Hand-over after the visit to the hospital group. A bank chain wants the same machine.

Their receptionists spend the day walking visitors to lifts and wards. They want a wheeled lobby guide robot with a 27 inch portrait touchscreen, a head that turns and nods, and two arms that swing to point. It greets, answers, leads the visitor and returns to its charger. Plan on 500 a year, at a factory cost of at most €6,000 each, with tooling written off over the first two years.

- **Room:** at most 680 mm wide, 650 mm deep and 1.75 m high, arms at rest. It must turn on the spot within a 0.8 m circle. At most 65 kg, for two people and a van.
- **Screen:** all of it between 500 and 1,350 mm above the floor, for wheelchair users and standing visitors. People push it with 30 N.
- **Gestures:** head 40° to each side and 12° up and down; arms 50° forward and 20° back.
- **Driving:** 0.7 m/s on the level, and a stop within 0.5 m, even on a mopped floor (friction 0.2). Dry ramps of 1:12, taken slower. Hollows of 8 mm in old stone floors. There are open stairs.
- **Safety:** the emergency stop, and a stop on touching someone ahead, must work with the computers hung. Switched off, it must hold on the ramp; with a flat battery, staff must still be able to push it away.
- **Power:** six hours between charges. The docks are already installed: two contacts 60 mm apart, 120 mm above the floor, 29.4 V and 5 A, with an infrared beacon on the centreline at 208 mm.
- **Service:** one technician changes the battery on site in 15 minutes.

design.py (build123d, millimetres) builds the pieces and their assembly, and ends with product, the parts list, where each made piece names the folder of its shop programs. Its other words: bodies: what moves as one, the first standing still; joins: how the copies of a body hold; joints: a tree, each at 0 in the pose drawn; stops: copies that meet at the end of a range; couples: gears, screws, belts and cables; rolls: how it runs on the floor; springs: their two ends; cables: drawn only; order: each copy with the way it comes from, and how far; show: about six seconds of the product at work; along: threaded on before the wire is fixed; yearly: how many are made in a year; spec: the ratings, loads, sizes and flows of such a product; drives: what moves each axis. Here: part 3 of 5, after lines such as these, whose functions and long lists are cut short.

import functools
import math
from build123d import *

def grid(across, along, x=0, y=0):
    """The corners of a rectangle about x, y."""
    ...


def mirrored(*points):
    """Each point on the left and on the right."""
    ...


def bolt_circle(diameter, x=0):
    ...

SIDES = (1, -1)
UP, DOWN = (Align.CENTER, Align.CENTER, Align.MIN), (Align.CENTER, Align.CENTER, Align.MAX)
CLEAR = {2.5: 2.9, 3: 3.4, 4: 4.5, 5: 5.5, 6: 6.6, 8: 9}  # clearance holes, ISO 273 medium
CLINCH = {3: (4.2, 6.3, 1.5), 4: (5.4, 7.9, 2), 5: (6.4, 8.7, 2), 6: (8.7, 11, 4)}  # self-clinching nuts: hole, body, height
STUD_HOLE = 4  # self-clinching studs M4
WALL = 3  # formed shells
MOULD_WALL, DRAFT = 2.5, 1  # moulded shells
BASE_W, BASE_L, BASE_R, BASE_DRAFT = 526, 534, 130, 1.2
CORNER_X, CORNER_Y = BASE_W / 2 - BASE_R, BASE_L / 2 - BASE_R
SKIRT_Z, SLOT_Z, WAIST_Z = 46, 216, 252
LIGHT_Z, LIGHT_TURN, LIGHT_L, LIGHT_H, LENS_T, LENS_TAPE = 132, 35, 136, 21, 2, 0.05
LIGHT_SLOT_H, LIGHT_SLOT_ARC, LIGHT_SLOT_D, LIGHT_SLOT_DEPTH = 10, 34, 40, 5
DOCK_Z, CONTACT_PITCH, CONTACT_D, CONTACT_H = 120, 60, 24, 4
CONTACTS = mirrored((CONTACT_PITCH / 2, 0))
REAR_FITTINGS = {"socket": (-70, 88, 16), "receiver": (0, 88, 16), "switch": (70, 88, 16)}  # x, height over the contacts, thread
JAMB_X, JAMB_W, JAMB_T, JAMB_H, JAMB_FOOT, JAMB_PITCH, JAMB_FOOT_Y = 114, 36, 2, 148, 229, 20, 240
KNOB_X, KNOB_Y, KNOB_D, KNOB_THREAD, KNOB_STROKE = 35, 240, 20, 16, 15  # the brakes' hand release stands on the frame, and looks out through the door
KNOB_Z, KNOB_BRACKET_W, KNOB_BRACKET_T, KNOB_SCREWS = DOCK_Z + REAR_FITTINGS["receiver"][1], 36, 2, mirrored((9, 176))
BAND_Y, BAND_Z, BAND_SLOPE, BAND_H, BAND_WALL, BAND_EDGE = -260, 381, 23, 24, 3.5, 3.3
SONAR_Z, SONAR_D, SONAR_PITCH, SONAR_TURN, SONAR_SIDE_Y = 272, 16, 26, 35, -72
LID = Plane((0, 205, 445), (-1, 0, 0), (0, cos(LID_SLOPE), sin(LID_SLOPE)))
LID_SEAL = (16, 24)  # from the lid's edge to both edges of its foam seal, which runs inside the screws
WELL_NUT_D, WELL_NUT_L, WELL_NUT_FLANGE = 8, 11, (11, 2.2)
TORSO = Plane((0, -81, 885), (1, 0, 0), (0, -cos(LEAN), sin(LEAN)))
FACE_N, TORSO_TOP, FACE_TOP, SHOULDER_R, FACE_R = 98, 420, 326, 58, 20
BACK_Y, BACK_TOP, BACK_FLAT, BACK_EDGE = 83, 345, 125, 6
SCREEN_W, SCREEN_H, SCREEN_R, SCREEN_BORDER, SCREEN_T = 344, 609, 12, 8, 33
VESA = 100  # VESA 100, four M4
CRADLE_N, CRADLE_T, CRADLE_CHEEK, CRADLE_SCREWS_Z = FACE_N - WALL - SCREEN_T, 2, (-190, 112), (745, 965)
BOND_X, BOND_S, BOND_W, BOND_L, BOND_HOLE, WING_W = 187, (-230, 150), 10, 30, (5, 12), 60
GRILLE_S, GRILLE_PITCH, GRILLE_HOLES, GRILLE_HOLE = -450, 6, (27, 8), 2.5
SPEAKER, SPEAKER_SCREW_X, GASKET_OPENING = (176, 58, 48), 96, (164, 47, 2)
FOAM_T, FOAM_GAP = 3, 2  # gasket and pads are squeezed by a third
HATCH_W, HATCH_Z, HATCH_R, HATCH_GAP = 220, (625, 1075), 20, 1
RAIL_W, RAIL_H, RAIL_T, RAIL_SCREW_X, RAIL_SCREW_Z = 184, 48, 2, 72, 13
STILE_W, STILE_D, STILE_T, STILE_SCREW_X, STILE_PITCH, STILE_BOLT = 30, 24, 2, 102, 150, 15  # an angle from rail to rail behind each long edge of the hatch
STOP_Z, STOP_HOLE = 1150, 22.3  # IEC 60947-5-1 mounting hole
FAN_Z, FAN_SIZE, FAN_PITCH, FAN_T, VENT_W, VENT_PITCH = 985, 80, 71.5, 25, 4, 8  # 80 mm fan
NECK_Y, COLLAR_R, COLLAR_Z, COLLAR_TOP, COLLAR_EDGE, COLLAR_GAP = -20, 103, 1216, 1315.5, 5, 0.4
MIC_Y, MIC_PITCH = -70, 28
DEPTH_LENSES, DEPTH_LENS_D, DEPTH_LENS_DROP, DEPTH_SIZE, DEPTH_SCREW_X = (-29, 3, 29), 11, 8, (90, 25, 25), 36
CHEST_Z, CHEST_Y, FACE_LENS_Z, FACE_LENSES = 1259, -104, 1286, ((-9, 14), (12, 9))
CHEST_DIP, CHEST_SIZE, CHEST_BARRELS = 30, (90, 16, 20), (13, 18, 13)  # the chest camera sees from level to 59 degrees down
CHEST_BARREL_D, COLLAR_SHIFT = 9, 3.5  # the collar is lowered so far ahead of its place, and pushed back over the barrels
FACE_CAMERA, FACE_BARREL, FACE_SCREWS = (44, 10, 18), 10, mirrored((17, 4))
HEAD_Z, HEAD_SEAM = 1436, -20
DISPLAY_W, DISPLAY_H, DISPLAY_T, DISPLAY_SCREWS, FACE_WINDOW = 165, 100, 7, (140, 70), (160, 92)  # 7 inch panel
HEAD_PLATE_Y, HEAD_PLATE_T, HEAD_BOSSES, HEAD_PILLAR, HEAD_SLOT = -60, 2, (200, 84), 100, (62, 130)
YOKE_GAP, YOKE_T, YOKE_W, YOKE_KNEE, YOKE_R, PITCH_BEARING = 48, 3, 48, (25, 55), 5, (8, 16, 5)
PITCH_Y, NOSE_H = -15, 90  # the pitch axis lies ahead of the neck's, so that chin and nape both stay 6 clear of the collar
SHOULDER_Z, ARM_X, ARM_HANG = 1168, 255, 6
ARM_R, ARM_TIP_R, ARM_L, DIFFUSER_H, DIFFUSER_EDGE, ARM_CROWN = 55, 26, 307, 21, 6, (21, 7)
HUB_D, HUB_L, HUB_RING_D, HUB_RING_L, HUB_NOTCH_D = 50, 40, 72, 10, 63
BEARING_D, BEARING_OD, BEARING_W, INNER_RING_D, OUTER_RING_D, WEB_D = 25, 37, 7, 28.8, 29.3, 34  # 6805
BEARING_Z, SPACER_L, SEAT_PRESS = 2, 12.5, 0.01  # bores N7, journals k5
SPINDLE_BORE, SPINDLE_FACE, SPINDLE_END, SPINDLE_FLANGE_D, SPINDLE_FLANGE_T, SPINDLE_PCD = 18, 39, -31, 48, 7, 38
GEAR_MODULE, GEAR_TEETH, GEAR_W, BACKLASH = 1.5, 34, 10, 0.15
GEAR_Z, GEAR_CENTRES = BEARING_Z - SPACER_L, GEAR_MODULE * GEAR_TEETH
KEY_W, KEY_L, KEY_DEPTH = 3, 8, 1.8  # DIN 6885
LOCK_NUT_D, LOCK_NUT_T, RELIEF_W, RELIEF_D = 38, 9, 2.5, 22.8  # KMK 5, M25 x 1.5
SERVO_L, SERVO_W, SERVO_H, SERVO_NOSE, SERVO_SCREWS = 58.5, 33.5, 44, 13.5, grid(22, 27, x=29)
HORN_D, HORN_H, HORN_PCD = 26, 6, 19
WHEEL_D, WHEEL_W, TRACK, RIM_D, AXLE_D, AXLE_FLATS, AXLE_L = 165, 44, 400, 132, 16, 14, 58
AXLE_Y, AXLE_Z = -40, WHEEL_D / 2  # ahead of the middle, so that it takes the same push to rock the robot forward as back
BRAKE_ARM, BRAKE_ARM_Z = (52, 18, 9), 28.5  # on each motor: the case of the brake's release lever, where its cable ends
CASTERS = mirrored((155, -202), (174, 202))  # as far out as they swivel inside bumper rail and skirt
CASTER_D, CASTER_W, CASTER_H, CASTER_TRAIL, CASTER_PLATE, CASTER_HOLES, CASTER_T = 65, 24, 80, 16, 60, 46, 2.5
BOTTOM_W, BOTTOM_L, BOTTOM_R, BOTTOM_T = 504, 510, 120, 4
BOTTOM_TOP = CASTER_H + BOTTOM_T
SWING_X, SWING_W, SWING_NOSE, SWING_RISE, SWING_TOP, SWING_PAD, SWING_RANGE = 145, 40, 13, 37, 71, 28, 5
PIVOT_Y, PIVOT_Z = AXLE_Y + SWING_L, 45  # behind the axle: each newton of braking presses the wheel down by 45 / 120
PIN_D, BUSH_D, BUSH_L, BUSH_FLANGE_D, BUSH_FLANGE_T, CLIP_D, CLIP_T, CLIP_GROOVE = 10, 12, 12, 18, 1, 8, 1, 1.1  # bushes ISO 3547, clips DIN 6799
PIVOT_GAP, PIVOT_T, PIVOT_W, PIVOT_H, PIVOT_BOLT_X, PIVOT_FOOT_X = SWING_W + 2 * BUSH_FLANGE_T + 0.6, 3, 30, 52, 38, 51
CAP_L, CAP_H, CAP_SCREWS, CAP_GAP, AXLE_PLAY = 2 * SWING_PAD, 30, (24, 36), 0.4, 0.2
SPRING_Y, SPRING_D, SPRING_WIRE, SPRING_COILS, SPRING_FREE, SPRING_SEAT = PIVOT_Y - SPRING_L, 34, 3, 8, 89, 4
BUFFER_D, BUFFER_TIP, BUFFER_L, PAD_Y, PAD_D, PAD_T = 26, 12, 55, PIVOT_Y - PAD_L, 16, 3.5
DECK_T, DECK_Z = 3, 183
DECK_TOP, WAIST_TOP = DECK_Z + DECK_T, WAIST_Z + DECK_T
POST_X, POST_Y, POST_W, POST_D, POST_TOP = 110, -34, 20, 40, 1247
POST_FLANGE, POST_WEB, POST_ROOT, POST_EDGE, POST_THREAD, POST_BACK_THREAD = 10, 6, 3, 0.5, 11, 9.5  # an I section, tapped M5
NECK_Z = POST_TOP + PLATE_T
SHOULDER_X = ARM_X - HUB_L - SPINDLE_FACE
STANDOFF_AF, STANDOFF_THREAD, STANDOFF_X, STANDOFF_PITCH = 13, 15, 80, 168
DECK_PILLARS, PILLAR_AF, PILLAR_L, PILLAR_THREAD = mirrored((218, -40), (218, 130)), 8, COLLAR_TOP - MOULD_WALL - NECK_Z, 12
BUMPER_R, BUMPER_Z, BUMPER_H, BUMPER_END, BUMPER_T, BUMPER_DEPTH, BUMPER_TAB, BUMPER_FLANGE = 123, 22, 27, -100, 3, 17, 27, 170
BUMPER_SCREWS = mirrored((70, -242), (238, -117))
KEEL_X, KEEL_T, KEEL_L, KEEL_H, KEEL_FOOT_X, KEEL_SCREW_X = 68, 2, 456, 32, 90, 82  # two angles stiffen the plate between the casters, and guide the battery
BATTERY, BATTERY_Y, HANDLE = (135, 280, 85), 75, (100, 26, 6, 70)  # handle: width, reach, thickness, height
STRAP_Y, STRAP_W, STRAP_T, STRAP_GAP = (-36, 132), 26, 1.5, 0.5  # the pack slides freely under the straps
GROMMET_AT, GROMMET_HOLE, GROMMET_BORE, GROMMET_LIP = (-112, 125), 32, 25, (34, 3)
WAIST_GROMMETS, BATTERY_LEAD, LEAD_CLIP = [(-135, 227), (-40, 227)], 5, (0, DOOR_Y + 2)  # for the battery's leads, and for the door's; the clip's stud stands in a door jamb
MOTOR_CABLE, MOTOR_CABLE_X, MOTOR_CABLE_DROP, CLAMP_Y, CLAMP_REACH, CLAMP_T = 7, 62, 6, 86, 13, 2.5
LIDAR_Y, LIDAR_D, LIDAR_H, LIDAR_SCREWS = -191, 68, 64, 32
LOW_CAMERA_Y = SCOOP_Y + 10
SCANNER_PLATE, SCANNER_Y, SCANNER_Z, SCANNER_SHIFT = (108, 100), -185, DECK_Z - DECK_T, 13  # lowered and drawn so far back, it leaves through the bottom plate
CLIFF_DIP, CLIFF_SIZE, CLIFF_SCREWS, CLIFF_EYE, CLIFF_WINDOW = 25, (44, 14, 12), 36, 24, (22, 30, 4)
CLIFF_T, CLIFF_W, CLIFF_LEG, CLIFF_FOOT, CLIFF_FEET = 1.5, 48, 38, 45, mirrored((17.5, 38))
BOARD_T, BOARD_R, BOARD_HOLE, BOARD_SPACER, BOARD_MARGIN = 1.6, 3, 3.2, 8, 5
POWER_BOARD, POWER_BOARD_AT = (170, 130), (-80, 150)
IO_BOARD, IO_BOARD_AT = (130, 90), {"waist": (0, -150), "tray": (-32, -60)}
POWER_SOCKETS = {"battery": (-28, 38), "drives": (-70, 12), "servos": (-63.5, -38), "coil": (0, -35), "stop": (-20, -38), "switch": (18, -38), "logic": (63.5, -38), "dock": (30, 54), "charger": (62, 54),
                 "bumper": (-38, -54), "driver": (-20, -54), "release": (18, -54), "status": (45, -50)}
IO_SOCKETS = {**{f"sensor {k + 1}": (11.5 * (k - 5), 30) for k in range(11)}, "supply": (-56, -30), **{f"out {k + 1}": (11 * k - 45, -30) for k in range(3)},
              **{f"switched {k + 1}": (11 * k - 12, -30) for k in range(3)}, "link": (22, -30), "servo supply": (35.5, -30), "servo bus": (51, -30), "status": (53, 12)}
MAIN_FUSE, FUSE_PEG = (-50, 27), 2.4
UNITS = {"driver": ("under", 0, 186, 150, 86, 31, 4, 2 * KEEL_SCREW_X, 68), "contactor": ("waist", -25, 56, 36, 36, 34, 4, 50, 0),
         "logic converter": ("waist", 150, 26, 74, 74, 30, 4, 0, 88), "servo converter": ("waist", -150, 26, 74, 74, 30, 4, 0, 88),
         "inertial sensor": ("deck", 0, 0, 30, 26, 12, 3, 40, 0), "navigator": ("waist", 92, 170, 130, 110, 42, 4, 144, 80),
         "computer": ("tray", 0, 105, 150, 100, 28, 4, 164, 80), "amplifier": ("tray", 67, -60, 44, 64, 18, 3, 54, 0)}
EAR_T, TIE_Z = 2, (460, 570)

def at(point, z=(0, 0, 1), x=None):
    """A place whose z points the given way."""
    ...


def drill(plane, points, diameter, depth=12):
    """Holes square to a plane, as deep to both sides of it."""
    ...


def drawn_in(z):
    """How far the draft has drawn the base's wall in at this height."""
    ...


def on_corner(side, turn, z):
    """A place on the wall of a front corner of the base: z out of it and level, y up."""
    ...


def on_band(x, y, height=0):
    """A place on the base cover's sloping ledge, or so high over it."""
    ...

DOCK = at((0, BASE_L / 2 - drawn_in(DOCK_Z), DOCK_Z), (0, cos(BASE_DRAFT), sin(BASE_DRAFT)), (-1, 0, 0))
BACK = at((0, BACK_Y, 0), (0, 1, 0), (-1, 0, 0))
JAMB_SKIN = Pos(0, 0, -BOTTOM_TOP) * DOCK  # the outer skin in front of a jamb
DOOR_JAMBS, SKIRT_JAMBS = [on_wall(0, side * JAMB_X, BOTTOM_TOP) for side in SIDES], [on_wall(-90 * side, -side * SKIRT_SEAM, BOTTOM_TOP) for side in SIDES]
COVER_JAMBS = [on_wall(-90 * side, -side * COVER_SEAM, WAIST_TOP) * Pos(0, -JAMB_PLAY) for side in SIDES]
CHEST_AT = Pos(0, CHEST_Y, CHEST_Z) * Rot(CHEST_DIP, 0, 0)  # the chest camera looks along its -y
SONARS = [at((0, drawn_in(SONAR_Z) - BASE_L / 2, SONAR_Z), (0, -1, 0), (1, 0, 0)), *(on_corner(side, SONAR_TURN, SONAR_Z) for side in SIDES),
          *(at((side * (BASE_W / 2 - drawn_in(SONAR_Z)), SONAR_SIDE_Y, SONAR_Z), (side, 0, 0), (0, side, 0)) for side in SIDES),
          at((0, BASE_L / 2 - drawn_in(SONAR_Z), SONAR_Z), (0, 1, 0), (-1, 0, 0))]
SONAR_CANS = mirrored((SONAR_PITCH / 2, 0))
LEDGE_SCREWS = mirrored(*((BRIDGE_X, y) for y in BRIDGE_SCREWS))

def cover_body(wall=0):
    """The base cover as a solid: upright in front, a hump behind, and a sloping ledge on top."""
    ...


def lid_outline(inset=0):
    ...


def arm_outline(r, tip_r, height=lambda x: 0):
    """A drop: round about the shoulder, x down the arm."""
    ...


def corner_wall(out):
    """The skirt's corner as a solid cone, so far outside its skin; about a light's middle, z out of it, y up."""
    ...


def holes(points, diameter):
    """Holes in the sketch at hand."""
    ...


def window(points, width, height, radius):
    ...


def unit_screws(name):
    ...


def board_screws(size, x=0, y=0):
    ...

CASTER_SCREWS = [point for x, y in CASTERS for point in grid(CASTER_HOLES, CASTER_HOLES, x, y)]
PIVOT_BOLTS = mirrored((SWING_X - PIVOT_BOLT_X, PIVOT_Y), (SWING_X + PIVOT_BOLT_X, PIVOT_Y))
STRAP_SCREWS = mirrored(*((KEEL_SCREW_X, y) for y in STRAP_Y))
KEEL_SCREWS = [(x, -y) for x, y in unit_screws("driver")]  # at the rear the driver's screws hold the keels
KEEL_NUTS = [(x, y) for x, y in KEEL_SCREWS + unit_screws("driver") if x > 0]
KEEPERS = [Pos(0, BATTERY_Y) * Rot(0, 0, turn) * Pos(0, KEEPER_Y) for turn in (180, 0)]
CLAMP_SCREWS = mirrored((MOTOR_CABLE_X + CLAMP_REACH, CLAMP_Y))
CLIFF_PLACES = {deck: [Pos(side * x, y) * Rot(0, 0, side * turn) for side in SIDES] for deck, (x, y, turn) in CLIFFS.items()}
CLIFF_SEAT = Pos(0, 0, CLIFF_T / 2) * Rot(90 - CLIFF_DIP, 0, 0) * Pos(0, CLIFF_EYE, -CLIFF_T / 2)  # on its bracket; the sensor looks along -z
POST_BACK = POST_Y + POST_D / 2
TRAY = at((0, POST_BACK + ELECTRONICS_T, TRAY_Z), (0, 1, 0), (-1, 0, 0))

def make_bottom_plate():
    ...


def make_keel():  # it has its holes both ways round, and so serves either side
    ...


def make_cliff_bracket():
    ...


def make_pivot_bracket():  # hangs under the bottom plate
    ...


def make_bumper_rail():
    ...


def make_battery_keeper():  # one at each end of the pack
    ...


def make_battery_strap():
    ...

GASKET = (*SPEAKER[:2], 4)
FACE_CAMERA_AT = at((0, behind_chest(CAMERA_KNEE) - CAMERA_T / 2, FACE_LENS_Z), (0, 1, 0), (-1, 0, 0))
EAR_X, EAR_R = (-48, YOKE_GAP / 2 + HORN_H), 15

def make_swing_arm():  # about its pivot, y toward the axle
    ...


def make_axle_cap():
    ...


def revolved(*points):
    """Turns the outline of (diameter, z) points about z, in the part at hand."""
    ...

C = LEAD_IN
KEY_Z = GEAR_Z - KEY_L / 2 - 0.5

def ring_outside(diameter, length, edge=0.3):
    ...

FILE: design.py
CLIP_Z = PIVOT_GAP / 2 + PIVOT_T + 0.3
PIN_L = 2 * (CLIP_Z + CLIP_GROOVE + 2.5)
PIVOT_PIN = [(d, z - PIN_L / 2) for d, z in ring_outside(PIN_D - 0.04, PIN_L, C)]


def make_pivot_pin():
    with BuildPart() as pin:
        revolved((0, -PIN_L / 2), *PIVOT_PIN, (0, PIN_L / 2))
        for z in (CLIP_Z, -CLIP_Z - CLIP_GROOVE):
            with BuildSketch(Plane.XY.offset(z)):
                Circle(PIN_D)
                Circle(CLIP_D / 2, mode=Mode.SUBTRACT)
            extrude(amount=CLIP_GROOVE, mode=Mode.SUBTRACT)
    return pin.part


PITCH_BEARING_AT = -EAR_X[0] - YOKE_GAP / 2 - YOKE_T - 1  # along the pin; its flange is 1 thick
PITCH_PIN_L, PITCH_PIN_HEAD, PITCH_PIN_THREAD = PITCH_BEARING_AT + PITCH_BEARING[2], (10.5, 2), 10
PITCH_PIN = [(PITCH_BEARING[0] - 0.6, 0), (PITCH_BEARING[0] + SEAT_PRESS / 2, 0.3), (PITCH_BEARING[0] + SEAT_PRESS / 2, PITCH_PIN_L), (PITCH_PIN_HEAD[0], PITCH_PIN_L), (PITCH_PIN_HEAD[0], PITCH_PIN_L + PITCH_PIN_HEAD[1])]


def make_pitch_pin():
    with BuildPart() as pin:
        revolved((0, PITCH_PIN_THREAD), (4, PITCH_PIN_THREAD), (4, 0), *PITCH_PIN, (0, PITCH_PIN[-1][1]))
        Cylinder(3.3 / 2, PITCH_PIN_THREAD + 3, align=UP, mode=Mode.SUBTRACT)
    return pin.part


CONTACT_STEM, CONTACT_PLAIN, WASHER_T, CONTACT_NUT_T, TERMINAL_T, TERMINAL_L = 21, 3, 1.6, 5.2, 0.8, 17
CONTACT = [(4.8, -CONTACT_STEM), (6, 0.6 - CONTACT_STEM), (6, 0), (CONTACT_D, 0), (CONTACT_D, CONTACT_H - 1), (CONTACT_D - 2, CONTACT_H)]


def make_charging_contact():
    with BuildPart() as contact:
        revolved((0, -CONTACT_STEM), *CONTACT, (0, CONTACT_H))
    return contact.part


TAP_DRILL, TAP_ROOM = {3: 2.5, 4: 3.3, 5: 4.2, 6: 5}, 4


def standoff(length, across_flats=STANDOFF_AF, size=6, thread=STANDOFF_THREAD):
    with BuildPart() as part:
        with BuildSketch():
            RegularPolygon(across_flats / 2, 6, major_radius=False)
        extrude(amount=length)
        for z in (0, length):
            drill(Plane.XY.offset(z), [(0, 0)], size, thread)
            drill(Plane.XY.offset(z), [(0, 0)], TAP_DRILL[size], thread + TAP_ROOM)
    return part.part


def make_deck_pillar():  # between the decks' rims
    return standoff(WAIST_Z - DECK_TOP, PILLAR_AF, 4, PILLAR_THREAD)


def make_pillar():  # under the collar's top
    return standoff(PILLAR_L, PILLAR_AF, 4, PILLAR_THREAD)


def make_lower_standoff():
    return standoff(DECK_Z - BOTTOM_TOP - KEEL_T)


def make_upper_standoff():
    return standoff(WAIST_Z - DECK_TOP)


SPRING_Z = PIVOT_Z + SWING_TOP - SPRING_SEAT


def make_spring():
    with BuildPart() as spring:
        with BuildSketch():
            Circle(SPRING_D / 2)
            Circle(SPRING_D / 2 - SPRING_WIRE, mode=Mode.SUBTRACT)
        extrude(amount=DECK_Z - SPRING_Z)
    return spring.part


def circuit_board(size, pegs=()):
    with BuildPart() as board:
        with BuildSketch():
            RectangleRounded(*size, BOARD_R)
            holes(board_screws(size), BOARD_HOLE)
            for peg in pegs:
                holes([peg], FUSE_PEG)
        extrude(amount=BOARD_T)
    return board.part


def make_power_board():
    return circuit_board(POWER_BOARD, [MAIN_FUSE])


def make_io_board():
    return circuit_board(IO_BOARD)



PITCH = {2.5: 0.45, 3: 0.5, 4: 0.7, 5: 0.8, 6: 1, 8: 1.25, 16: 1, 22: 1.5, 25: 1.5}
CAP_HEAD = {2.5: (4.5, 2), 4: (7, 3), 5: (8.5, 4), 6: (10, 5), 8: (13, 6)}  # ISO 4762: head, key
BUTTON_HEAD = {3: (5.7, 1.65, 2), 4: (7.6, 2.2, 2.5), 5: (9.5, 2.75, 3), 6: (10.5, 3.3, 4)}  # ISO 7380: head, height, key


def hexagon(across_flats, z, height, mode=Mode.ADD):
    with BuildSketch(Plane.XY.offset(z)) as outline:
        RegularPolygon(across_flats / 2, 6, major_radius=False)
    extrude(outline.sketch, height, mode=mode)


@functools.cache
def cap_screw(d, length):
    head, key = CAP_HEAD[d]
    with BuildPart() as screw:
        revolved((0, -length), (d, -length), (d, 0), (head, 0), (head, d), (0, d))
        hexagon(key, d, -0.55 * d, Mode.SUBTRACT)
    return screw.part


@functools.cache
def button_screw(d, length):
    head, height, key = BUTTON_HEAD[d]
    with BuildPart() as screw:
        revolved((0, -length), (d, -length), (d, 0), (head, 0), (head, 0.15 * height), (0.8 * head, 0.55 * height), (1.3 * key, height), (0, height))
        hexagon(key, height, -0.6 * height, Mode.SUBTRACT)
    return screw.part


def tapping_screw(d, length):
    with BuildPart() as screw:
        revolved((0, -length), (0.6, -length), (d, 0.8 * d - length), (d, 0), (1.9 * d, 0), (1.9 * d, 0.45 * d), (1.2 * d, 0.83 * d), (0, 0.83 * d))
    return screw.part


def nut(d, across_flats, height):
    with BuildPart() as part:
        hexagon(across_flats, 0, height)
        Cylinder(d / 2, height, align=UP, mode=Mode.SUBTRACT)
    return part.part


def ring(inside, outside, height, flange=None):
    """A sleeve on z = 0; a flange (diameter, thickness) lies at its foot."""
    with BuildPart() as part:
        Cylinder(outside / 2, abs(height), align=UP if height > 0 else DOWN)
        if flange:
            Cylinder(flange[0] / 2, flange[1], align=UP)
        if inside:
            Cylinder(inside / 2, 2 * abs(height), mode=Mode.SUBTRACT)
    return part.part


def nylon_nut(d, across_flats, height, over_insert):
    with BuildPart() as part:
        add(nut(d, across_flats, height))
        add(ring(d, 0.9 * across_flats, over_insert))
    return part.part


@functools.cache
def clinch_nut(d):
    shank, body, height = CLINCH[d]
    with BuildPart() as part:
        revolved((d, -0.9), (shank, -0.9), (shank, 0), (body, 0), (body, height), (d, height))
    return part.part

def ring_terminal():
    """Its barrel points along +y."""
    with BuildPart() as part:
        with BuildSketch():
            Circle(5.5)
            Rectangle(4, TERMINAL_L - 7, align=(Align.CENTER, Align.MIN))
            Circle(3.2, mode=Mode.SUBTRACT)
        extrude(amount=TERMINAL_T)
        with Locations(at((0, TERMINAL_L, TERMINAL_T / 2), (0, 1, 0))):
            Cylinder(2.3, 8, align=DOWN)
    return part.part


def grommet(plate):
    lip, t = GROMMET_LIP
    with BuildPart() as part:
        revolved((GROMMET_BORE, -t), (lip - t, -t), (lip, 0), (GROMMET_HOLE, 0), (GROMMET_HOLE, plate), (lip + t, plate), (lip, plate + t), (GROMMET_BORE, plate + t))
    return part.part


def cable_clamp(cable=MOTOR_CABLE, count=1):
    """Stands on z = 0 with its screw at the origin; the cables run along y, side by side."""
    with BuildPart() as part:
        with BuildSketch(Plane.XZ):
            with Locations((-CLAMP_REACH, 0)):
                Rectangle(CLAMP_REACH + 6, CLAMP_T, align=(Align.MIN, Align.MIN))
            with Locations(*((-CLAMP_REACH - k * cable, MOTOR_CABLE_DROP) for k in range(count))):
                Circle(MOTOR_CABLE_DROP - 0.2)
            with Locations((-CLAMP_REACH - (count - 1) * cable / 2, MOTOR_CABLE_DROP)):
                RectangleRounded(count * cable, cable, 0.49 * cable, mode=Mode.SUBTRACT)
        extrude(amount=6, both=True)
        drill(Plane.XY, [(0, 0)], CLEAR[4], 3)
    return part.part


def bearing_ring(inside, outside, width):
    with BuildPart() as part:
        add(ring(inside, outside, width))
        chamfer(part.edges().filter_by(GeomType.CIRCLE), 0.3)
    return part.part


def open_ring(inside, outside, thickness, mouth):
    with BuildPart() as part:
        add(ring(inside, outside, thickness))
        Box(outside, mouth, thickness, align=(Align.MIN, Align.CENTER, Align.MIN), mode=Mode.SUBTRACT)
    return part.part


def pillar(d, across_flats, length, stud):
    """A hexagon spacer with a stud below and a tapped hole above."""
    with BuildPart() as part:
        hexagon(across_flats, 0, length)
        Cylinder(d / 2, stud, align=DOWN)
        drill(Plane.XY.offset(length), [(0, 0)], d, min(2.5 * d, length - 2))
    return part.part


def dowel(diameter, length):
    with BuildPart() as part:
        revolved((0, 0), *ring_outside(diameter, length), (0, length))
    return part.part


def well_nut():
    flange, t = WELL_NUT_FLANGE
    with BuildPart() as part:
        revolved((4, -WELL_NUT_L), (WELL_NUT_D, -WELL_NUT_L), (WELL_NUT_D + 1, -WALL - 2), (WELL_NUT_D, -WALL), (WELL_NUT_D, 0), (flange, 0), (flange, t), (4, t))
    return part.part


def lid_seal():
    """Stuck on the hump round the lid's opening; the lid squeezes it by a good quarter."""
    with BuildPart() as seal:
        with BuildSketch(LID):
            add(lid_outline(LID_SEAL[0]))
            add(lid_outline(LID_SEAL[1]), mode=Mode.SUBTRACT)
        extrude(amount=50, both=True)
        add(cover_body(-FOAM_T), mode=Mode.INTERSECT)
        add(cover_body(), mode=Mode.SUBTRACT)
    return seal.part


def lock_nut():
    with BuildPart() as part:
        Cylinder(LOCK_NUT_D / 2, LOCK_NUT_T, align=DOWN)
        with PolarLocations(LOCK_NUT_D / 2, 4):
            Box(4, 5, LOCK_NUT_T, align=DOWN, mode=Mode.SUBTRACT)
        drill(Plane.XY, [(0, 0)], BEARING_D)
    return part.part


def gear_key():
    with BuildPart() as key:
        with BuildSketch(Plane.YZ.offset(BEARING_D / 2 - KEY_DEPTH)), Locations((0, KEY_Z)):
            SlotOverall(KEY_L, KEY_W, rotation=90)
        extrude(amount=KEY_W)
    return key.part


def droop_pad():
    with BuildPart() as pad:
        Cone(PAD_D / 2 - 1.3, PAD_D / 2, PAD_T, align=DOWN)
    return pad.part


def cable_tie():
    """Round a post and the cables in its grooves."""
    with BuildPart() as tie:
        with BuildSketch():
            RectangleRounded(POST_W + 2, POST_D + 2, POST_EDGE + 1)
            with Locations((0, POST_D / 2 + 2.5)):
                Rectangle(7, 5)
            window([(0, 0)], POST_W, POST_D, POST_EDGE)
        extrude(amount=2.4, both=True)
    return tie.part


def buffer():
    with BuildPart() as part:
        revolved((0, -BUFFER_L), (BUFFER_TIP, -BUFFER_L), (BUFFER_D, -4), (BUFFER_D, 0), (6, 0), (6, -9), (0, -9))
    return part.part


SIGNAL, POWER, HDMI, MICRO_HDMI, USB_A, USB_C, RJ45 = "Signal", "Power", "HDMI", "Micro HDMI", "USB A", "USB C", "Network"
# Width, height and length of each plug's nose and of its grip, and how far its socket stands out. Noses to HDMI types A and D, USB types A and C, IEC 60603-7
PLUG_SIZES = {SIGNAL: ((9, 5, 5), (11, 7, 6), 6), POWER: ((13.5, 7.5, 7.5), (16.5, 10.5, 9), 9), HDMI: ((13.9, 4.45, 9), (20, 10, 28), 0), MICRO_HDMI: ((5.8, 2.2, 6), (11, 6.5, 20), 0),
              USB_A: ((12, 4.5, 9), (16, 8, 28), 0), USB_C: ((8.25, 2.4, 6.5), (12, 6.5, 20), 0), RJ45: ((11.7, 8, 13), (14, 11, 24), 0)}
PLUG_GRIP = 0.04


def plug_nose(kind, grip=0):
    (width, height, length), _, proud = PLUG_SIZES[kind]
    with BuildSketch(Plane.XY.offset(proud - length)) as nose:
        Rectangle(width + grip, height + grip)
        if kind == USB_C:
            fillet(nose.vertices(), 0.45 * height)
        elif kind != USB_A:
            chamfer(nose.vertices().group_by(Axis.Y)[-1], 0.3 * height)
    return nose.sketch


def plug(kind):
    nose, grip, proud = PLUG_SIZES[kind]
    with BuildPart() as part:
        extrude(plug_nose(kind, PLUG_GRIP), nose[2])
        with Locations((0, 0, proud)):
            Box(*grip, align=UP)
    return part.part


def sockets(unit):
    """The unit's sockets, on the part at hand."""
    for place, kind in SOCKETS[unit].values():
        nose, (width, height, _), proud = PLUG_SIZES[kind]
        if proud:
            with Locations(place):
                Box(width + 1, height + 1, proud, align=UP)
        extrude(place * plug_nose(kind), nose[2], mode=Mode.SUBTRACT)


def on_top(unit, x, y, kind=SIGNAL):
    return Pos(x, y, UNITS[unit][5]), kind


def on_side(unit, side, x, kind=SIGNAL):
    return at((x, side * UNITS[unit][4] / 2, UNITS[unit][5] / 2 + 1), (0, side, 0), (1, 0, 0)), kind


SCREEN_BACK = -SCREEN_T
SOCKETS = {
    "driver": {**{name: (at((x, -UNITS["driver"][4] / 2, MOTOR_CABLE_DROP), (0, -1, 0), (1, 0, 0)), POWER) for name, x in (("left", -MOTOR_CABLE_X), ("right", MOTOR_CABLE_X))},
               "supply": on_side("driver", -1, -20, POWER), "bus": on_side("driver", -1, 2), "stop": on_side("driver", -1, 22)},
    "contactor": {"in": on_top("contactor", 0, 9, POWER), "out": on_side("contactor", -1, 0, POWER), "coil": on_top("contactor", 0, -9)},
    "logic converter": {"in": on_top("logic converter", 15, 24), "navigator": on_top("logic converter", -15, 24), "base": on_top("logic converter", 15, -24), "torso": on_top("logic converter", -15, -24)},
    "servo converter": {"in": on_top("servo converter", 6, 24), "out": on_top("servo converter", 15, -24)},
    "inertial sensor": {"bus": on_top("inertial sensor", 0, 0)},
    "navigator": {**{name: on_side("navigator", -1, x, kind) for name, x, kind in (("inertial", -52, USB_A), ("lidar", -32, USB_A), ("camera", -12, USB_A), ("computer", 24, RJ45))},
                  **{name: on_top("navigator", x, y) for name, x, y in (("driver", -50, -40), ("board", -25, -40), ("supply", 43, -40), ("battery", -50, 40))}},
    "computer": {**{name: on_side("computer", 1, x, kind) for name, x, kind in (("touch", -63, USB_A), ("screen", -41, HDMI), ("face", -17, HDMI), ("face supply", 5, USB_A),
                                                                                ("depth", 24, USB_A), ("microphones", 43, USB_A), ("camera", 62, USB_A))},
                 **{name: on_side("computer", -1, x, kind) for name, x, kind in (("supply", -56, SIGNAL), ("board", -10, SIGNAL), ("navigator", 24, RJ45), ("audio", 56, SIGNAL))}},
    "amplifier": {"supply": on_top("amplifier", -10, -12), "audio": on_top("amplifier", -10, 22), "speaker": on_top("amplifier", 10, -12)},
    "speaker": {"in": (Pos(-60, 0, SCREEN_T - FOAM_GAP - SPEAKER[2]) * Rot(180, 0, 0), SIGNAL)},
    "battery": {name: (at((x, BATTERY[1] / 2, 42), (0, 1, 0), (1, 0, 0)), kind) for name, x, kind in (("out", 0, POWER), ("data", 54, SIGNAL))},
    "lidar": {"bus": (at((0, LIDAR_D / 2 - 1, 12), (0, 1, 0), (1, 0, 0)), SIGNAL)},
    "depth camera": {"bus": (at((22, DEPTH_SIZE[1], 5 - DEPTH_SIZE[2]), (0, 1, 0), (1, 0, 0)), USB_C)},
    "chest camera": {"bus": (at((0, CHEST_SIZE[1], 0), (0, 1, 0), (1, 0, 0)), USB_C)},
    "face camera": {"bus": (at((FACE_CAMERA[0] / 2, 2, -FACE_CAMERA[1] / 2), (1, 0, 0), (0, 1, 0)), SIGNAL)},
    "microphones": {"bus": (at((0, 7, -6), (0, 1, 0), (1, 0, 0)), SIGNAL)},
    "sonar": {"bus": (at((0, 0, -16), (0, 0, -1), (1, 0, 0)), SIGNAL)},
    "cliff sensor": {"bus": (Pos(0, 0, 0), SIGNAL)},
    "bumper": {"bus": (at((CORNER_X + BUMPER_R + 2, BUMPER_END, 12), (0, 1, 0), (0, 0, 1)), SIGNAL)},
    "base strip": {"in": (at((0, 0, -WALL - 2.4), (0, 0, -1), (1, 0, 0)), SIGNAL)},
    "arm strip": {"in": (at((110, 26, 6.5), (-1, 0, 0), (0, 1, 0)), SIGNAL)},
    "fitting": {"out": (at((0, 0, -22), (0, 0, -1), (1, 0, 0)), SIGNAL)},
    "stop button": {"out": (at((0, 0, -32), (0, 0, -1), (1, 0, 0)), SIGNAL)},
    "servo": {name: (at((34, side * SERVO_W / 2, SERVO_H / 2), (0, side, 0), (1, 0, 0)), SIGNAL) for name, side in (("a", 1), ("b", -1))},
    "touchscreen": {name: (at((x, 230, SCREEN_BACK), (0, 0, -1), (1, 0, 0)), kind) for name, x, kind in (("video", 38, HDMI), ("touch", 62, USB_C), ("supply", 82, SIGNAL))},
    "face display": {name: (at((x, 0, -6), (0, 0, -1), (1, 0, 0)), kind) for name, x, kind in (("video", 53, MICRO_HDMI), ("supply", 71, USB_C))},  # both plugs pass the spindle's bore
    "fan": {"in": (at((0, -FAN_SIZE / 2, -FAN_T / 2), (0, -1, 0), (1, 0, 0)), SIGNAL)},
}


def cased(unit):
    """A boxed unit with a flange for its screws."""
    _, x, y, length, width, height, screw, along, across = UNITS[unit]
    with BuildPart() as part:
        with BuildSketch():
            RectangleRounded(length, width, 3)
        extrude(amount=height)
        with BuildSketch():
            RectangleRounded(max(along + 2.5 * screw, 4 * screw), across + 4 * screw, 2)
            holes([(a - x, b - y) for a, b in unit_screws(unit)], CLEAR[screw])
        extrude(amount=EAR_T)
        sockets(unit)
    return part.part


def speaker():
    """Its ears lie under z = 0, on two bond blocks; its cones face the grille."""
    with BuildPart() as part:
        with BuildSketch(Plane.XY.offset(SCREEN_T - FOAM_GAP)):
            RectangleRounded(*GASKET)
        extrude(amount=-SPEAKER[2])
        with BuildSketch():
            RectangleRounded(2 * SPEAKER_SCREW_X + 12, BOND_L, 3)
            holes(mirrored((SPEAKER_SCREW_X, 0)), CLEAR[4])
        extrude(amount=-EAR_T)
        with Locations(Plane.XY.offset(SCREEN_T - FOAM_GAP)), Locations(*mirrored((50, 0))):
            Cone(8, 22, 8, align=DOWN, mode=Mode.SUBTRACT)
        sockets("speaker")
    return part.part


def battery():
    width, reach, t, height = HANDLE
    with BuildPart() as part:
        Box(*BATTERY, align=UP)
        fillet(part.edges(), 4)
        with BuildSketch(Plane.XY.offset(height)), Locations((0, BATTERY[1] / 2)):
            RectangleRounded(width, 2 * reach, 2 * t)
            RectangleRounded(width - 2 * t, 2 * (reach - t), t, mode=Mode.SUBTRACT)
        extrude(amount=t, both=True)
        with Locations(at((-40, BATTERY[1] / 2, 42), (0, 1, 0), (1, 0, 0))):
            Box(28, 14, 8, align=UP)  # the cap of its fuse
        sockets("battery")
    return part.part


def motor_stator():
    """Axle, stator and brake of a hub motor: z toward the robot's middle, x up."""
    with BuildPart() as part:
        revolved((0, -18), (22, -18), (22, -13), (112, -13), (112, 13), (22, 13), (22, 33), (AXLE_D, 33), (AXLE_D, WHEEL_W / 2 + AXLE_L), (8, WHEEL_W / 2 + AXLE_L), (8, 20), (0, 20))
        with Locations(*((side * (AXLE_FLATS / 2 + 2), 0, 34) for side in SIDES)):
            Box(4, AXLE_D, AXLE_L, align=UP, mode=Mode.SUBTRACT)
        with Locations((5, 0, BRAKE_ARM_Z)):
            Box(*BRAKE_ARM, align=(Align.MIN, Align.CENTER, Align.CENTER))
    return part.part


def motor_rotor():
    with BuildPart() as part:
        revolved((0, -22), (50, -22), (60, -18), (RIM_D - 12, -18), (RIM_D - 8, -21), (RIM_D, -21), (RIM_D, 21), (RIM_D - 8, 21), (RIM_D - 12, 18), (60, 18), (50, 23), (22.1, 23), (22.1, 13.05),
                 (30, 13.05), (30, 14), (113, 14), (113, -14), (30, -14), (30, -13.05), (22.1, -13.05), (22.1, -19), (0, -19))
    return part.part


def tyre():
    with BuildPart() as part:
        Cylinder(WHEEL_D / 2, WHEEL_W)
        fillet(part.edges().filter_by(GeomType.CIRCLE), 10)
        Cylinder(RIM_D / 2, WHEEL_W, mode=Mode.SUBTRACT)
    return part.part


CROWN_Z = CASTER_H - CASTER_T - 6


def release_housing():
    """Its shoulder bears on z = 0, and its nose ends in the door. Both cables leave its inner end, and the switch's lead its side."""
    nose = BASE_L / 2 - drawn_in(KNOB_Z) - KNOB_Y
    with BuildPart() as part:
        revolved((0, -36), (15, -36), (15, -12), (KNOB_THREAD, -12), (KNOB_THREAD, 0), (KNOB_D, 0), (KNOB_D, nose), (8.1, nose), (8.1, -8), (0, -8))
    return part.part


def release_knob():
    nose = BASE_L / 2 - drawn_in(KNOB_Z) - KNOB_Y
    with BuildPart() as part:
        revolved((0, -8), (8, -8), (8, nose + 8), (KNOB_D, nose + 10), (KNOB_D, nose + 13), (KNOB_D - 4, nose + 15), (0, nose + 15))
    return part.part


def caster_plate():
    with BuildPart() as part:
        with BuildSketch(Plane.XY.offset(CASTER_H)):
            RectangleRounded(CASTER_PLATE, CASTER_PLATE, 7)
            holes(grid(CASTER_HOLES, CASTER_HOLES), CLEAR[6])
        extrude(amount=-CASTER_T)
        revolved((0, CROWN_Z - 5), (20, CROWN_Z - 5), (20, CROWN_Z - 3.05), (12, CROWN_Z - 3.05), (12, CROWN_Z), (44, CROWN_Z), (44, CASTER_H - 1), (0, CASTER_H - 1))
    return part.part


def caster_fork():
    with BuildPart() as part:
        with BuildSketch(Plane.YZ):
            with BuildLine():
                Polyline((CASTER_TRAIL - 8, CASTER_D / 2 - 6), (-18, CROWN_Z - 8), (-18, CROWN_Z), (18, CROWN_Z), (CASTER_TRAIL + 10, CASTER_D / 2))
                RadiusArc((CASTER_TRAIL + 10, CASTER_D / 2), (CASTER_TRAIL - 8, CASTER_D / 2 - 6), 10)
            make_face()
        extrude(amount=CASTER_W / 2 + 2.6, both=True)
        Box(CASTER_W + 0.2, 100, CROWN_Z - 3, align=UP, mode=Mode.SUBTRACT)
        with Locations(at((0, CASTER_TRAIL, CASTER_D / 2), (1, 0, 0))):
            Cylinder(4, CASTER_W + 9)
        drill(Plane.XY.offset(CROWN_Z), [(0, 0)], 12.1, 4)
    return part.part


def caster_wheel():
    with BuildPart() as part:
        Cylinder(CASTER_D / 2, CASTER_W)
        fillet(part.edges().filter_by(GeomType.CIRCLE), 6)
        Cylinder(4.05, CASTER_W, mode=Mode.SUBTRACT)
    return part.part


def bumper_edge():
    """A pressure-sensitive edge of D section round the front of the base."""
    x, y, high = CORNER_X + BUMPER_R, CORNER_Y + BUMPER_R, SKIRT_Z - BUMPER_Z - 1
    with BuildPart() as part:
        with BuildLine() as path:
            FilletPolyline((x, BUMPER_END), (x, -y), (-x, -y), (-x, BUMPER_END), radius=BUMPER_R)
        with BuildSketch(Plane.XZ.offset(-BUMPER_END)) as section, Locations((x, 0)):
            Rectangle(BUMPER_DEPTH, high, align=(Align.MIN, Align.MIN))
            fillet(section.vertices().group_by(Axis.X)[-1], 9)
        sweep(path=path.line)
        sockets("bumper")
    return part.part


def servo_case():
    """Output face on z = 0, body above it, tail toward +x."""
    with BuildPart() as part:
        with BuildSketch(), Locations((SERVO_L / 2 - SERVO_NOSE, 0)):
            RectangleRounded(SERVO_L, SERVO_W, 3)
        extrude(amount=SERVO_H)
        drill(Plane.XY, SERVO_SCREWS, 2.5, 7)
        drill(Plane.XY, [(0, 0)], 10.1, 12)
        sockets("servo")
    return part.part


def servo_horn():
    with BuildPart() as part:
        revolved((0, -HORN_H), (HORN_D, -HORN_H), (HORN_D, -0.3), (10, -0.3), (10, 12), (0, 12))
        drill(Plane.XY.offset(-HORN_H), bolt_circle(HORN_PCD), 2.5, HORN_H)
    return part.part


def lidar():
    with BuildPart() as part:
        revolved((0, 0), (LIDAR_D, 0), (LIDAR_D, LIDAR_H - 26), (LIDAR_D - 3, LIDAR_H - 24), (LIDAR_D - 4, LIDAR_H - 2), (LIDAR_D - 8, LIDAR_H), (0, LIDAR_H))
        drill(Plane.XY, grid(LIDAR_SCREWS, LIDAR_SCREWS), 3, 7)
        sockets("lidar")
    return part.part


def depth_camera():
    """Hangs under z = 0, and looks toward -y from y = 0."""
    with BuildPart() as part:
        Box(*DEPTH_SIZE, align=(Align.CENTER, Align.MIN, Align.MAX))
        fillet(part.edges().filter_by(Axis.Z), 5)
        with Locations(Plane.XZ), Locations(*((x, -DEPTH_LENS_DROP) for x in DEPTH_LENSES)):
            Cylinder(DEPTH_LENS_D / 2 + 0.5, 4, align=UP)
        drill(Plane.XY, mirrored((DEPTH_SCREW_X, DEPTH_SIZE[1] / 2)), 3, 7)
        sockets("depth camera")
    return part.part


def chest_camera():
    """Looks toward -y from y = 0; its barrels end in the collar's eyes."""
    with BuildPart() as part:
        Box(*CHEST_SIZE, align=(Align.CENTER, Align.MIN, Align.CENTER))
        fillet(part.edges().filter_by(Axis.Z), 4)
        for x, length in zip(DEPTH_LENSES, CHEST_BARRELS):
            with Locations(Plane.XZ), Locations((x, 0)):
                Cylinder(CHEST_BARREL_D / 2, length, align=UP)
        drill(Plane.XZ.offset(-CHEST_SIZE[1]), mirrored((DEPTH_SCREW_X, 0)), 3, 7)
        sockets("chest camera")
    return part.part


def face_camera():
    """Its back lies on z = 0, and it looks along -z."""
    width, depth, height = FACE_CAMERA
    with BuildPart() as part:
        Box(width, height, depth, align=DOWN)
        for x, diameter in FACE_LENSES:
            with Locations((-x, 0, -depth)):
                Cylinder(diameter / 2 + 1, FACE_BARREL, align=DOWN)
        drill(Plane.XY, FACE_SCREWS, 3, 7)
        sockets("face camera")
    return part.part


def microphones():
    with BuildPart() as part:
        Box(3 * MIC_PITCH + 12, 14, 10, align=DOWN)
        drill(Plane.XY, [((k - 1.5) * MIC_PITCH, 0) for k in range(4)], 3, 1)
        sockets("microphones")
    return part.part


def sonar():
    with BuildPart() as part:
        with Locations((0, 0, -7)):
            Box(SONAR_PITCH + 20, 20, 9, align=DOWN)
            with Locations(*SONAR_CANS):
                Cylinder(SONAR_D / 2, 6.5, align=UP)
        sockets("sonar")
    return part.part


def cliff_sensor():
    with BuildPart() as part:
        Box(*CLIFF_SIZE, align=DOWN)
        drill(Plane.XY.offset(-CLIFF_SIZE[2]), mirrored((4.5, 0)), 7, 1)
        drill(Plane.XY, mirrored((CLIFF_SCREWS / 2, 0)), 3, 7)
        sockets("cliff sensor")
    return part.part


def base_strip():
    with BuildPart() as part:
        Box(LIGHT_L - 16, LIGHT_SLOT_H + 10, 60)
        add(corner_wall(-WALL), mode=Mode.INTERSECT)
        add(corner_wall(-WALL - 2.5), mode=Mode.SUBTRACT)
        sockets("base strip")
    return part.part


def arm_strip():
    with BuildPart() as part:
        extrude(Face(arm_outline(ARM_R - 8, ARM_TIP_R - 8), [arm_outline(ARM_R - 13, ARM_TIP_R - 13)]), 2, dir=(0, 0, 1))
        with Locations((113, 27, 0)):
            Box(6, 16, 11, align=UP)
        sockets("arm strip")
    return part.part


def panel_fitting(thread, face):
    """A round fitting that a nut holds in a wall; z out of the wall. face: its outline outside."""
    with BuildPart() as part:
        revolved((0, -22), (thread - 1, -22), (thread - 1, -12), (thread, -12), (thread, 0), (thread + 4, 0), (thread + 4, 1.5), *face)
        sockets("fitting")
    return part.part


def stop_button():
    with BuildPart() as part:
        revolved((0, -32), (20, -32), (20, -14), (22, -14), (22, 0), (30, 0), (30, 5), (22, 6), (22, 14), (40, 16), (40, 22), (34, 26), (18, 28), (0, 28))
        sockets("stop button")
    return part.part


def touchscreen():
    """Its glass lies at z = 0, just behind the front shell's wall."""
    with BuildPart() as part:
        with BuildSketch(Plane.XY.offset(-0.3)):
            RectangleRounded(SCREEN_W + 2 * SCREEN_BORDER, SCREEN_H + 2 * SCREEN_BORDER, 6)
        extrude(amount=-16)
        with BuildSketch(Plane.XY.offset(SCREEN_BACK)):
            RectangleRounded(SCREEN_W - 30, SCREEN_H - 60, 10)
        extrude(amount=SCREEN_T - 10)
        drill(Plane.XY.offset(SCREEN_BACK), grid(VESA, VESA), 4, 9)
        sockets("touchscreen")
    return part.part


def face_display():
    with BuildPart() as part:
        Box(DISPLAY_W, DISPLAY_H, DISPLAY_T, align=UP)
        with Locations((62, 0, 0)):
            Box(40, 36, 6, align=DOWN)
        drill(Plane.XY, grid(*DISPLAY_SCREWS), 3, 5)
        sockets("face display")
    return part.part


def fan():
    with BuildPart() as part:
        with BuildSketch():
            RectangleRounded(FAN_SIZE, FAN_SIZE, 4)
            Circle(FAN_SIZE / 2 - 2, mode=Mode.SUBTRACT)
            Circle(15)
            with PolarLocations(26, 7):
                Rectangle(26, 2.5, rotation=18)
            holes(grid(FAN_PITCH, FAN_PITCH), CLEAR[4])
        extrude(amount=-FAN_T)
        sockets("fan")
    return part.part


# ---------------------------------------------------------------- where things stand

FLIP = Rot(180, 0, 0)


def spots(plane, points, z=0, under=False):
    """Places at points of a plane, so high over it; under turns them over."""
    return [plane * Pos(x, y, z) * (FLIP if under else Location()) for x, y in points]


def behind(places, depth):
    """Where the nuts of these screws sit, so far under their heads."""
    return [place * Pos(0, 0, -depth) * FLIP for place in places]


def over(places, height):
    return [place * Pos(0, 0, height) for place in places]


FLOOR = Location()
DECKS = {"under": Pos(0, 0, CASTER_H) * Rot(0, 180, 0), "bottom": Pos(0, 0, BOTTOM_TOP), "deck": Pos(0, 0, DECK_TOP), "waist": Pos(0, 0, WAIST_TOP), "tray": TRAY}
UNIT_AT = {name: DECKS[unit[0]] * Pos(unit[1], unit[2]) for name, unit in UNITS.items()}
PIVOTS = [Pos(side * SWING_X, PIVOT_Y, PIVOT_Z) for side in SIDES]
PINS = [pivot * Rot(0, 90, 0) for pivot in PIVOTS]
WHEELS = [at((side * TRACK / 2, AXLE_Y, AXLE_Z), (-side, 0, 0), (0, 0, 1)) for side in SIDES]
CAPS = [Pos(side * SWING_X, AXLE_Y, AXLE_Z + AXLE_FLATS / 2 - CAP_GAP) for side in SIDES]
SPRINGS = mirrored((SWING_X, SPRING_Y))
BATTERY_AT = Pos(0, BATTERY_Y, BOTTOM_TOP)
KEELS, KEEPERS_AT = [DECKS["bottom"] * Rot(0, 0, turn) for turn in (0, 180)], [DECKS["bottom"] * keeper for keeper in KEEPERS]
CLIFF_BRACKETS = [DECKS[deck] * place for deck, places in CLIFF_PLACES.items() for place in places]
CLIFF_SENSORS = [bracket * CLIFF_SEAT for bracket in CLIFF_BRACKETS]
LIDAR_AT, BUMPER_AT = Pos(0, LIDAR_Y, DECK_Z), Pos(0, 0, BUMPER_Z)
LOW_CAMERA_AT, MICROPHONES_AT = Pos(0, LOW_CAMERA_Y, SCANNER_Z), Pos(0, NECK_Y + MIC_Y, COLLAR_TOP - MOULD_WALL)
JAMBS, KNOB_AT = DOOR_JAMBS + SKIRT_JAMBS + COVER_JAMBS, at((KNOB_X, KNOB_Y, KNOB_Z), (0, 1, 0), (-1, 0, 0))
CLIP_AT = DOOR_JAMBS[1] * JAMB_SKIN * Pos(*LEAD_CLIP, -WALL - JAMB_T) * FLIP * Rot(0, 0, 90)
STILES = [BACK * Pos(0, sum(HATCH_Z) / 2, -WALL) * Rot(0, 0, turn) for turn in (180, 0)]
STILE_BOLTS = [at((side * (RAIL_W / 2 + STILE_T), BACK_Y - WALL - STILE_BOLT, z), (side, 0, 0)) for side in SIDES for z in HATCH_Z]
LIGHTS = [on_corner(side, LIGHT_TURN, LIGHT_Z) for side in SIDES]
TERMINALS = spots(DOCK, CONTACTS, -WALL - WASHER_T - CONTACT_NUT_T - TERMINAL_T)
CLAMPS = [at((x, y, CASTER_H), (0, 0, -1), (side, 0, 0)) for side, (x, y) in zip(SIDES, CLAMP_SCREWS)]
FITTINGS = {name: DOCK * Pos(x, y) for name, (x, y, _) in REAR_FITTINGS.items()}
BOARDS = [(DECKS["waist"] * Pos(*POWER_BOARD_AT), POWER_BOARD), *((DECKS[where] * Pos(*point), IO_BOARD) for where, point in IO_BOARD_AT.items())]
SCREEN_AT, STOP_AT, FAN_AT = TORSO.location * Pos(0, 0, FACE_N - WALL), BACK * Pos(0, STOP_Z), BACK * Pos(0, FAN_Z, -WALL)
BONDS = mirrored(*((BOND_X, s) for s in BOND_S)) + mirrored((SPEAKER_SCREW_X, GRILLE_S))
SPEAKER_AT = TORSO.location * Pos(0, GRILLE_S, CRADLE_N)
RAILS = [at((0, POST_BACK, z), (0, 1, 0), (-1, 0, 0)) for z in HATCH_Z]

# The three joint modules: neck, left shoulder, right shoulder
MODULES = [Pos(0, NECK_Y, NECK_Z), *(at((side * SHOULDER_X, POST_Y, SHOULDER_Z), (side, 0, 0), (0, 0, -1)) for side in SIDES)]
MODULE_TURNS = [0, -ARM_HANG, ARM_HANG]
SPINDLES = [module * Rot(0, 0, turn) for module, turn in zip(MODULES, MODULE_TURNS)]
PITCH_AXIS = Pos(0, NECK_Y + PITCH_Y, HEAD_Z)
SERVOS = [*(module * Pos(GEAR_CENTRES, 0) for module in MODULES), PITCH_AXIS * at((YOKE_GAP / 2, 0, 0), (-1, 0, 0), (0, 0, -1))]
HORNS = [*(servo * Rot(0, 0, 180 / GEAR_TEETH - turn) for servo, turn in zip(SERVOS, MODULE_TURNS)), SERVOS[3]]
ARMS = [spindle * Pos(0, 0, SPINDLE_FACE + HUB_L) for spindle in SPINDLES[1:]]
YOKE_AT = SPINDLES[0] * Pos(0, 0, SPINDLE_FACE + HUB_L)
IDLE_SIDE = PITCH_AXIS * at((EAR_X[0], 0, 0), (1, 0, 0), (0, 1, 0))
FACE = PITCH_AXIS * at((0, 0, 0), (0, -1, 0), (1, 0, 0))
HEAD_FRONT, HEAD_REAR = FACE * Pos(0, 0, PITCH_Y - HEAD_SEAM), PITCH_AXIS * at((0, HEAD_SEAM - PITCH_Y, 0), (0, 1, 0), (-1, 0, 0))
DISPLAY_AT = FACE * Pos(0, 0, PITCH_Y - HEAD_PLATE_Y)


def on_posts(face, points):
    """Places on the posts' tapped holes, z out of the face: "inner" and "outer" take (y, z), "back" takes z."""
    if face == "back":
        return [at((side * POST_X, POST_BACK, z), (0, 1, 0), (1, 0, 0)) for side in SIDES for z in points]
    out = 1 if face == "outer" else -1
    return [at((side * (POST_X + out * POST_W / 2), y, z), (side * out, 0, 0), (0, 1, 0)) for side in SIDES for y, z in points]

# Each unit that has sockets: its name in the harness, its kind, its place, its copy, its body
PLUGGED = [*((name, name, place, name.capitalize() + "-1", "frame") for name, place in UNIT_AT.items()), ("speaker", "speaker", SPEAKER_AT, "Speaker-1", "frame"),
           ("battery", "battery", BATTERY_AT, "Battery-1", "frame"), ("lidar", "lidar", LIDAR_AT, "Lidar-1", "frame"), ("bumper", "bumper", BUMPER_AT, "Bumper edge-1", "frame"),
           ("depth camera", "depth camera", LOW_CAMERA_AT, "Depth camera-1", "frame"), ("chest camera", "chest camera", CHEST_AT, "Chest camera-1", "frame"),
           ("face camera", "face camera", FACE_CAMERA_AT, "Face camera-1", "frame"), ("microphones", "microphones", MICROPHONES_AT, "Microphone array-1", "frame"),
           *((f"sonar {k}", "sonar", place, f"Ultrasonic sensor-{k}", "frame") for k, place in enumerate(SONARS, 1)),
           *((f"cliff sensor {k}", "cliff sensor", place, f"Cliff sensor-{k}", "frame") for k, place in enumerate(CLIFF_SENSORS, 1)),
           *((f"base strip {k}", "base strip", place, f"Base LED strip-{k}", "frame") for k, place in enumerate(LIGHTS, 1)),
           *((f"arm strip {k}", "arm strip", ARMS[k - 1] * Pos(0, 0, MOULD_WALL), f"Arm LED strip-{k}", body) for k, body in ((1, "left arm"), (2, "right arm"))),
           *((name, "fitting", FITTINGS[name], copy, "frame") for name, copy in (("socket", "Charge socket-1"), ("receiver", "Dock receiver-1"), ("switch", "Main switch-1"))),
           *((f"servo {k}", "servo", place, f"Servo-{k}", "frame") for k, place in enumerate(SERVOS[:3], 1)), ("servo 4", "servo", SERVOS[3], "Pitch servo-1", "neck"),
           ("stop button", "stop button", STOP_AT, "Stop button-1", "frame"), ("touchscreen", "touchscreen", SCREEN_AT, "Touchscreen-1", "frame"),
           ("face display", "face display", DISPLAY_AT, "Face display-1", "head"), ("fan", "fan", FAN_AT, "Fan-1", "frame")]
PORTS = {f"{name}: {port}": (place * socket, plug_kind, copy, body) for name, kind, place, copy, body in PLUGGED for port, (socket, plug_kind) in SOCKETS[kind].items() if (name, port) != ("servo 4", "a")}
# Where a lead ends, z along it, and the body that carries that end
ENDS = {**{name: (place * Pos(0, 0, PLUG_SIZES[kind][1][2] + PLUG_SIZES[kind][2]), body) for name, (place, kind, _, body) in PORTS.items()},
        **{f"{name}: {socket}": (board * Pos(x, y, BOARD_SPACER + BOARD_T), "frame")
           for name, (board, _), sockets_at in zip(("power board", "base board", "torso board"), BOARDS, (POWER_SOCKETS, IO_SOCKETS, IO_SOCKETS)) for socket, (x, y) in sockets_at.items()},
        **{f"{name} motor": (wheel * Pos(0, 0, WHEEL_W / 2 + AXLE_L), f"{name} swing") for name, wheel in zip(("left", "right"), WHEELS)},
        **{f"{name} brake": (wheel * at((5 + BRAKE_ARM[0], 0, BRAKE_ARM_Z), (1, 0, 0)), f"{name} swing") for name, wheel in zip(("left", "right"), WHEELS)},
        **{f"release: {name}": (KNOB_AT * Pos(-side * 3.5, 0, -36) * FLIP, "frame") for name, side in zip(("left", "right"), SIDES)},
        "release: switch": (KNOB_AT * at((0, 7.5, -28), (0, 1, 0)), "frame"),
        **{f"contact {k}": (terminal * at((0, TERMINAL_L, TERMINAL_T / 2), (0, 1, 0)), "frame") for k, terminal in enumerate(TERMINALS, 1)}}
ENDS.update({f"{name} {pole}": (ENDS[name][0] * Pos(side * pitch / 2, 0), "frame")
             for name, pitch in (("power board: dock", 4), ("power board: battery", 7.2), ("battery: out", 7.2)) for pole, side in (("plus", -1), ("minus", 1))})
PLUGS = {kind: [name for name, port in PORTS.items() if port[1] == kind] for kind in PLUG_SIZES}


def screws_of(*units):
    return [place for name in units for place in spots(DECKS[UNITS[name][0]], unit_screws(name), EAR_T)]


if __name__ == "__main__":
    m3x6, m3x8, m4x6, m4x8, m4x10, m4x12 = (button_screw(d, length) for d, length in ((3, 6), (3, 8), (4, 6), (4, 8), (4, 10), (4, 12)))
    m5x10, m5x12, m6x10, m6x12 = (button_screw(d, length) for d, length in ((5, 10), (5, 12), (6, 10), (6, 12)))
    insert, stud, fitting_nut, m4_lock_nut = ring(4, 5, -8), ring(0, STUD_HOLE, 12), nut(16, 19, 3), nylon_nut(4, 7, 3.2, 5)
    push_button = [(13, 2), (13, 3.5), (0, 3.5)]
    deck_screws, tray_screws = screws_of("contactor", "logic converter", "servo converter"), screws_of("computer")
    cover_screws, fan_screws = [on_band(x, y, BAND_WALL) for x, y in LEDGE_SCREWS], spots(FAN_AT, grid(FAN_PITCH, FAN_PITCH), WALL)
    gear_washers = [place for horn in HORNS[:3] for place in spots(horn, bolt_circle(HORN_PCD), GEAR_Z - GEAR_W, under=True)]

    def each(piece, places):
        return [place * piece for place in places]

    def plugs(kind):
        return each(plug(kind), [PORTS[name][0] for name in PLUGS[kind]])

    assembly = Compound(children=[
        Pos(0, 0, CASTER_H) * make_bottom_plate(),  # Bottom plate-1
        *each(clinch_nut(6), spots(DECKS["bottom"], CASTER_SCREWS)),  # Caster nut
        Pos(*GROMMET_AT, CASTER_H) * grommet(BOTTOM_T),  # Grommet-1
        *each(caster_plate(), spots(FLOOR, CASTERS)),  # Caster plate
        *each(caster_fork(), spots(FLOOR, CASTERS)),  # Caster fork
        *each(caster_wheel(), [at((x, y + CASTER_TRAIL, CASTER_D / 2), (1, 0, 0)) for x, y in CASTERS]),  # Caster wheel
        *each(m6x12, spots(FLOOR, CASTER_SCREWS, CASTER_H - CASTER_T, under=True)),  # Caster screw
        BUMPER_AT * make_bumper_rail(),  # Bumper rail-1
        BUMPER_AT * bumper_edge(),  # Bumper edge-1
        *each(m4x8, spots(FLOOR, BUMPER_SCREWS, CASTER_H - BUMPER_T, under=True)),  # Bumper screw
        *each(make_cliff_bracket(), CLIFF_BRACKETS),  # Cliff bracket
        *each(cliff_sensor(), CLIFF_SENSORS),  # Cliff sensor
        *each(m3x6, [place for sensor in CLIFF_SENSORS for place in spots(sensor, mirrored((CLIFF_SCREWS / 2, 0)), CLIFF_T)]),  # Sensor screw
        *each(m3x6, [place for bracket in CLIFF_BRACKETS for place in spots(bracket, CLIFF_FEET, CLIFF_T)]),  # Cliff screw
        *each(make_pivot_bracket(), spots(FLOOR, mirrored((SWING_X, PIVOT_Y)), CASTER_H, under=True)),  # Pivot bracket
        *each(cap_screw(8, 20), spots(FLOOR, PIVOT_BOLTS, CASTER_H - PIVOT_T, under=True)),  # Pivot bolt
        *each(nylon_nut(8, 13, 6.8, 9.2), spots(DECKS["bottom"], PIVOT_BOLTS)),  # Pivot nut
        *each(make_pivot_pin(), PINS),  # Pivot pin
        *each(open_ring(CLIP_D, 16, CLIP_T, 6.5), [pin * turn * Pos(0, 0, CLIP_Z) * Rot(0, 0, 90) for pin in PINS for turn in (FLOOR, Rot(0, 180, 0))]),  # Pivot clip
        *each(make_swing_arm(), [pivot * Rot(0, 0, 180) for pivot in PIVOTS]),  # Swing arm
        *each(ring(PIN_D + 0.04, BUSH_D + 0.04, BUSH_L, (BUSH_FLANGE_D, BUSH_FLANGE_T)), [pin * turn * Pos(0, 0, -SWING_W / 2 - BUSH_FLANGE_T) for pin in PINS for turn in (FLOOR, FLIP)]),  # Pivot bush
        *each(motor_stator(), WHEELS),  # Hub motor stator
        *each(motor_rotor(), WHEELS),  # Hub motor rotor
        *each(tyre(), WHEELS),  # Tyre
        *each(make_axle_cap(), CAPS),  # Axle cap
        *each(cap_screw(6, 45), [place for cap in CAPS for place in spots(cap, grid(*CAP_SCREWS), -CAP_H, under=True)]),  # Axle screw
        *each(make_spring(), spots(FLOOR, SPRINGS, SPRING_Z)),  # Spring
        *each(buffer(), spots(FLOOR, SPRINGS, DECK_Z)),  # Buffer
        *each(m6x10, spots(FLOOR, SPRINGS, DECK_TOP)),  # Buffer screw
        *each(droop_pad(), spots(DECKS["bottom"], mirrored((SWING_X, PAD_Y)), under=True)),  # Droop pad
        *each(make_keel(), KEELS),  # Keel
        *each(clinch_nut(4), [place for keel in KEELS for place in spots(keel, KEEL_NUTS, KEEL_T)]),  # Keel nut
        *each(m4x10, spots(FLOOR, KEEL_SCREWS, CASTER_H, under=True)),  # Keel screw
        UNIT_AT["driver"] * cased("driver"),  # Driver-1
        *each(m4x12, screws_of("driver")),  # Driver screw
        *each(cable_clamp(), CLAMPS),  # Cable clamp
        *each(m4x6, over(CLAMPS, CLAMP_T)),  # Clamp screw
        BATTERY_AT * battery(),  # Battery-1
        *each(make_battery_strap(), [Pos(0, y, BOTTOM_TOP + KEEL_T) for y in STRAP_Y]),  # Battery strap
        *each(clinch_nut(5), spots(DECKS["bottom"], STRAP_SCREWS, KEEL_T + STRAP_T)),  # Strap nut
        *each(m5x10, spots(FLOOR, STRAP_SCREWS, CASTER_H, under=True)),  # Strap screw
        *each(make_battery_keeper(), KEEPERS_AT),  # Battery keeper
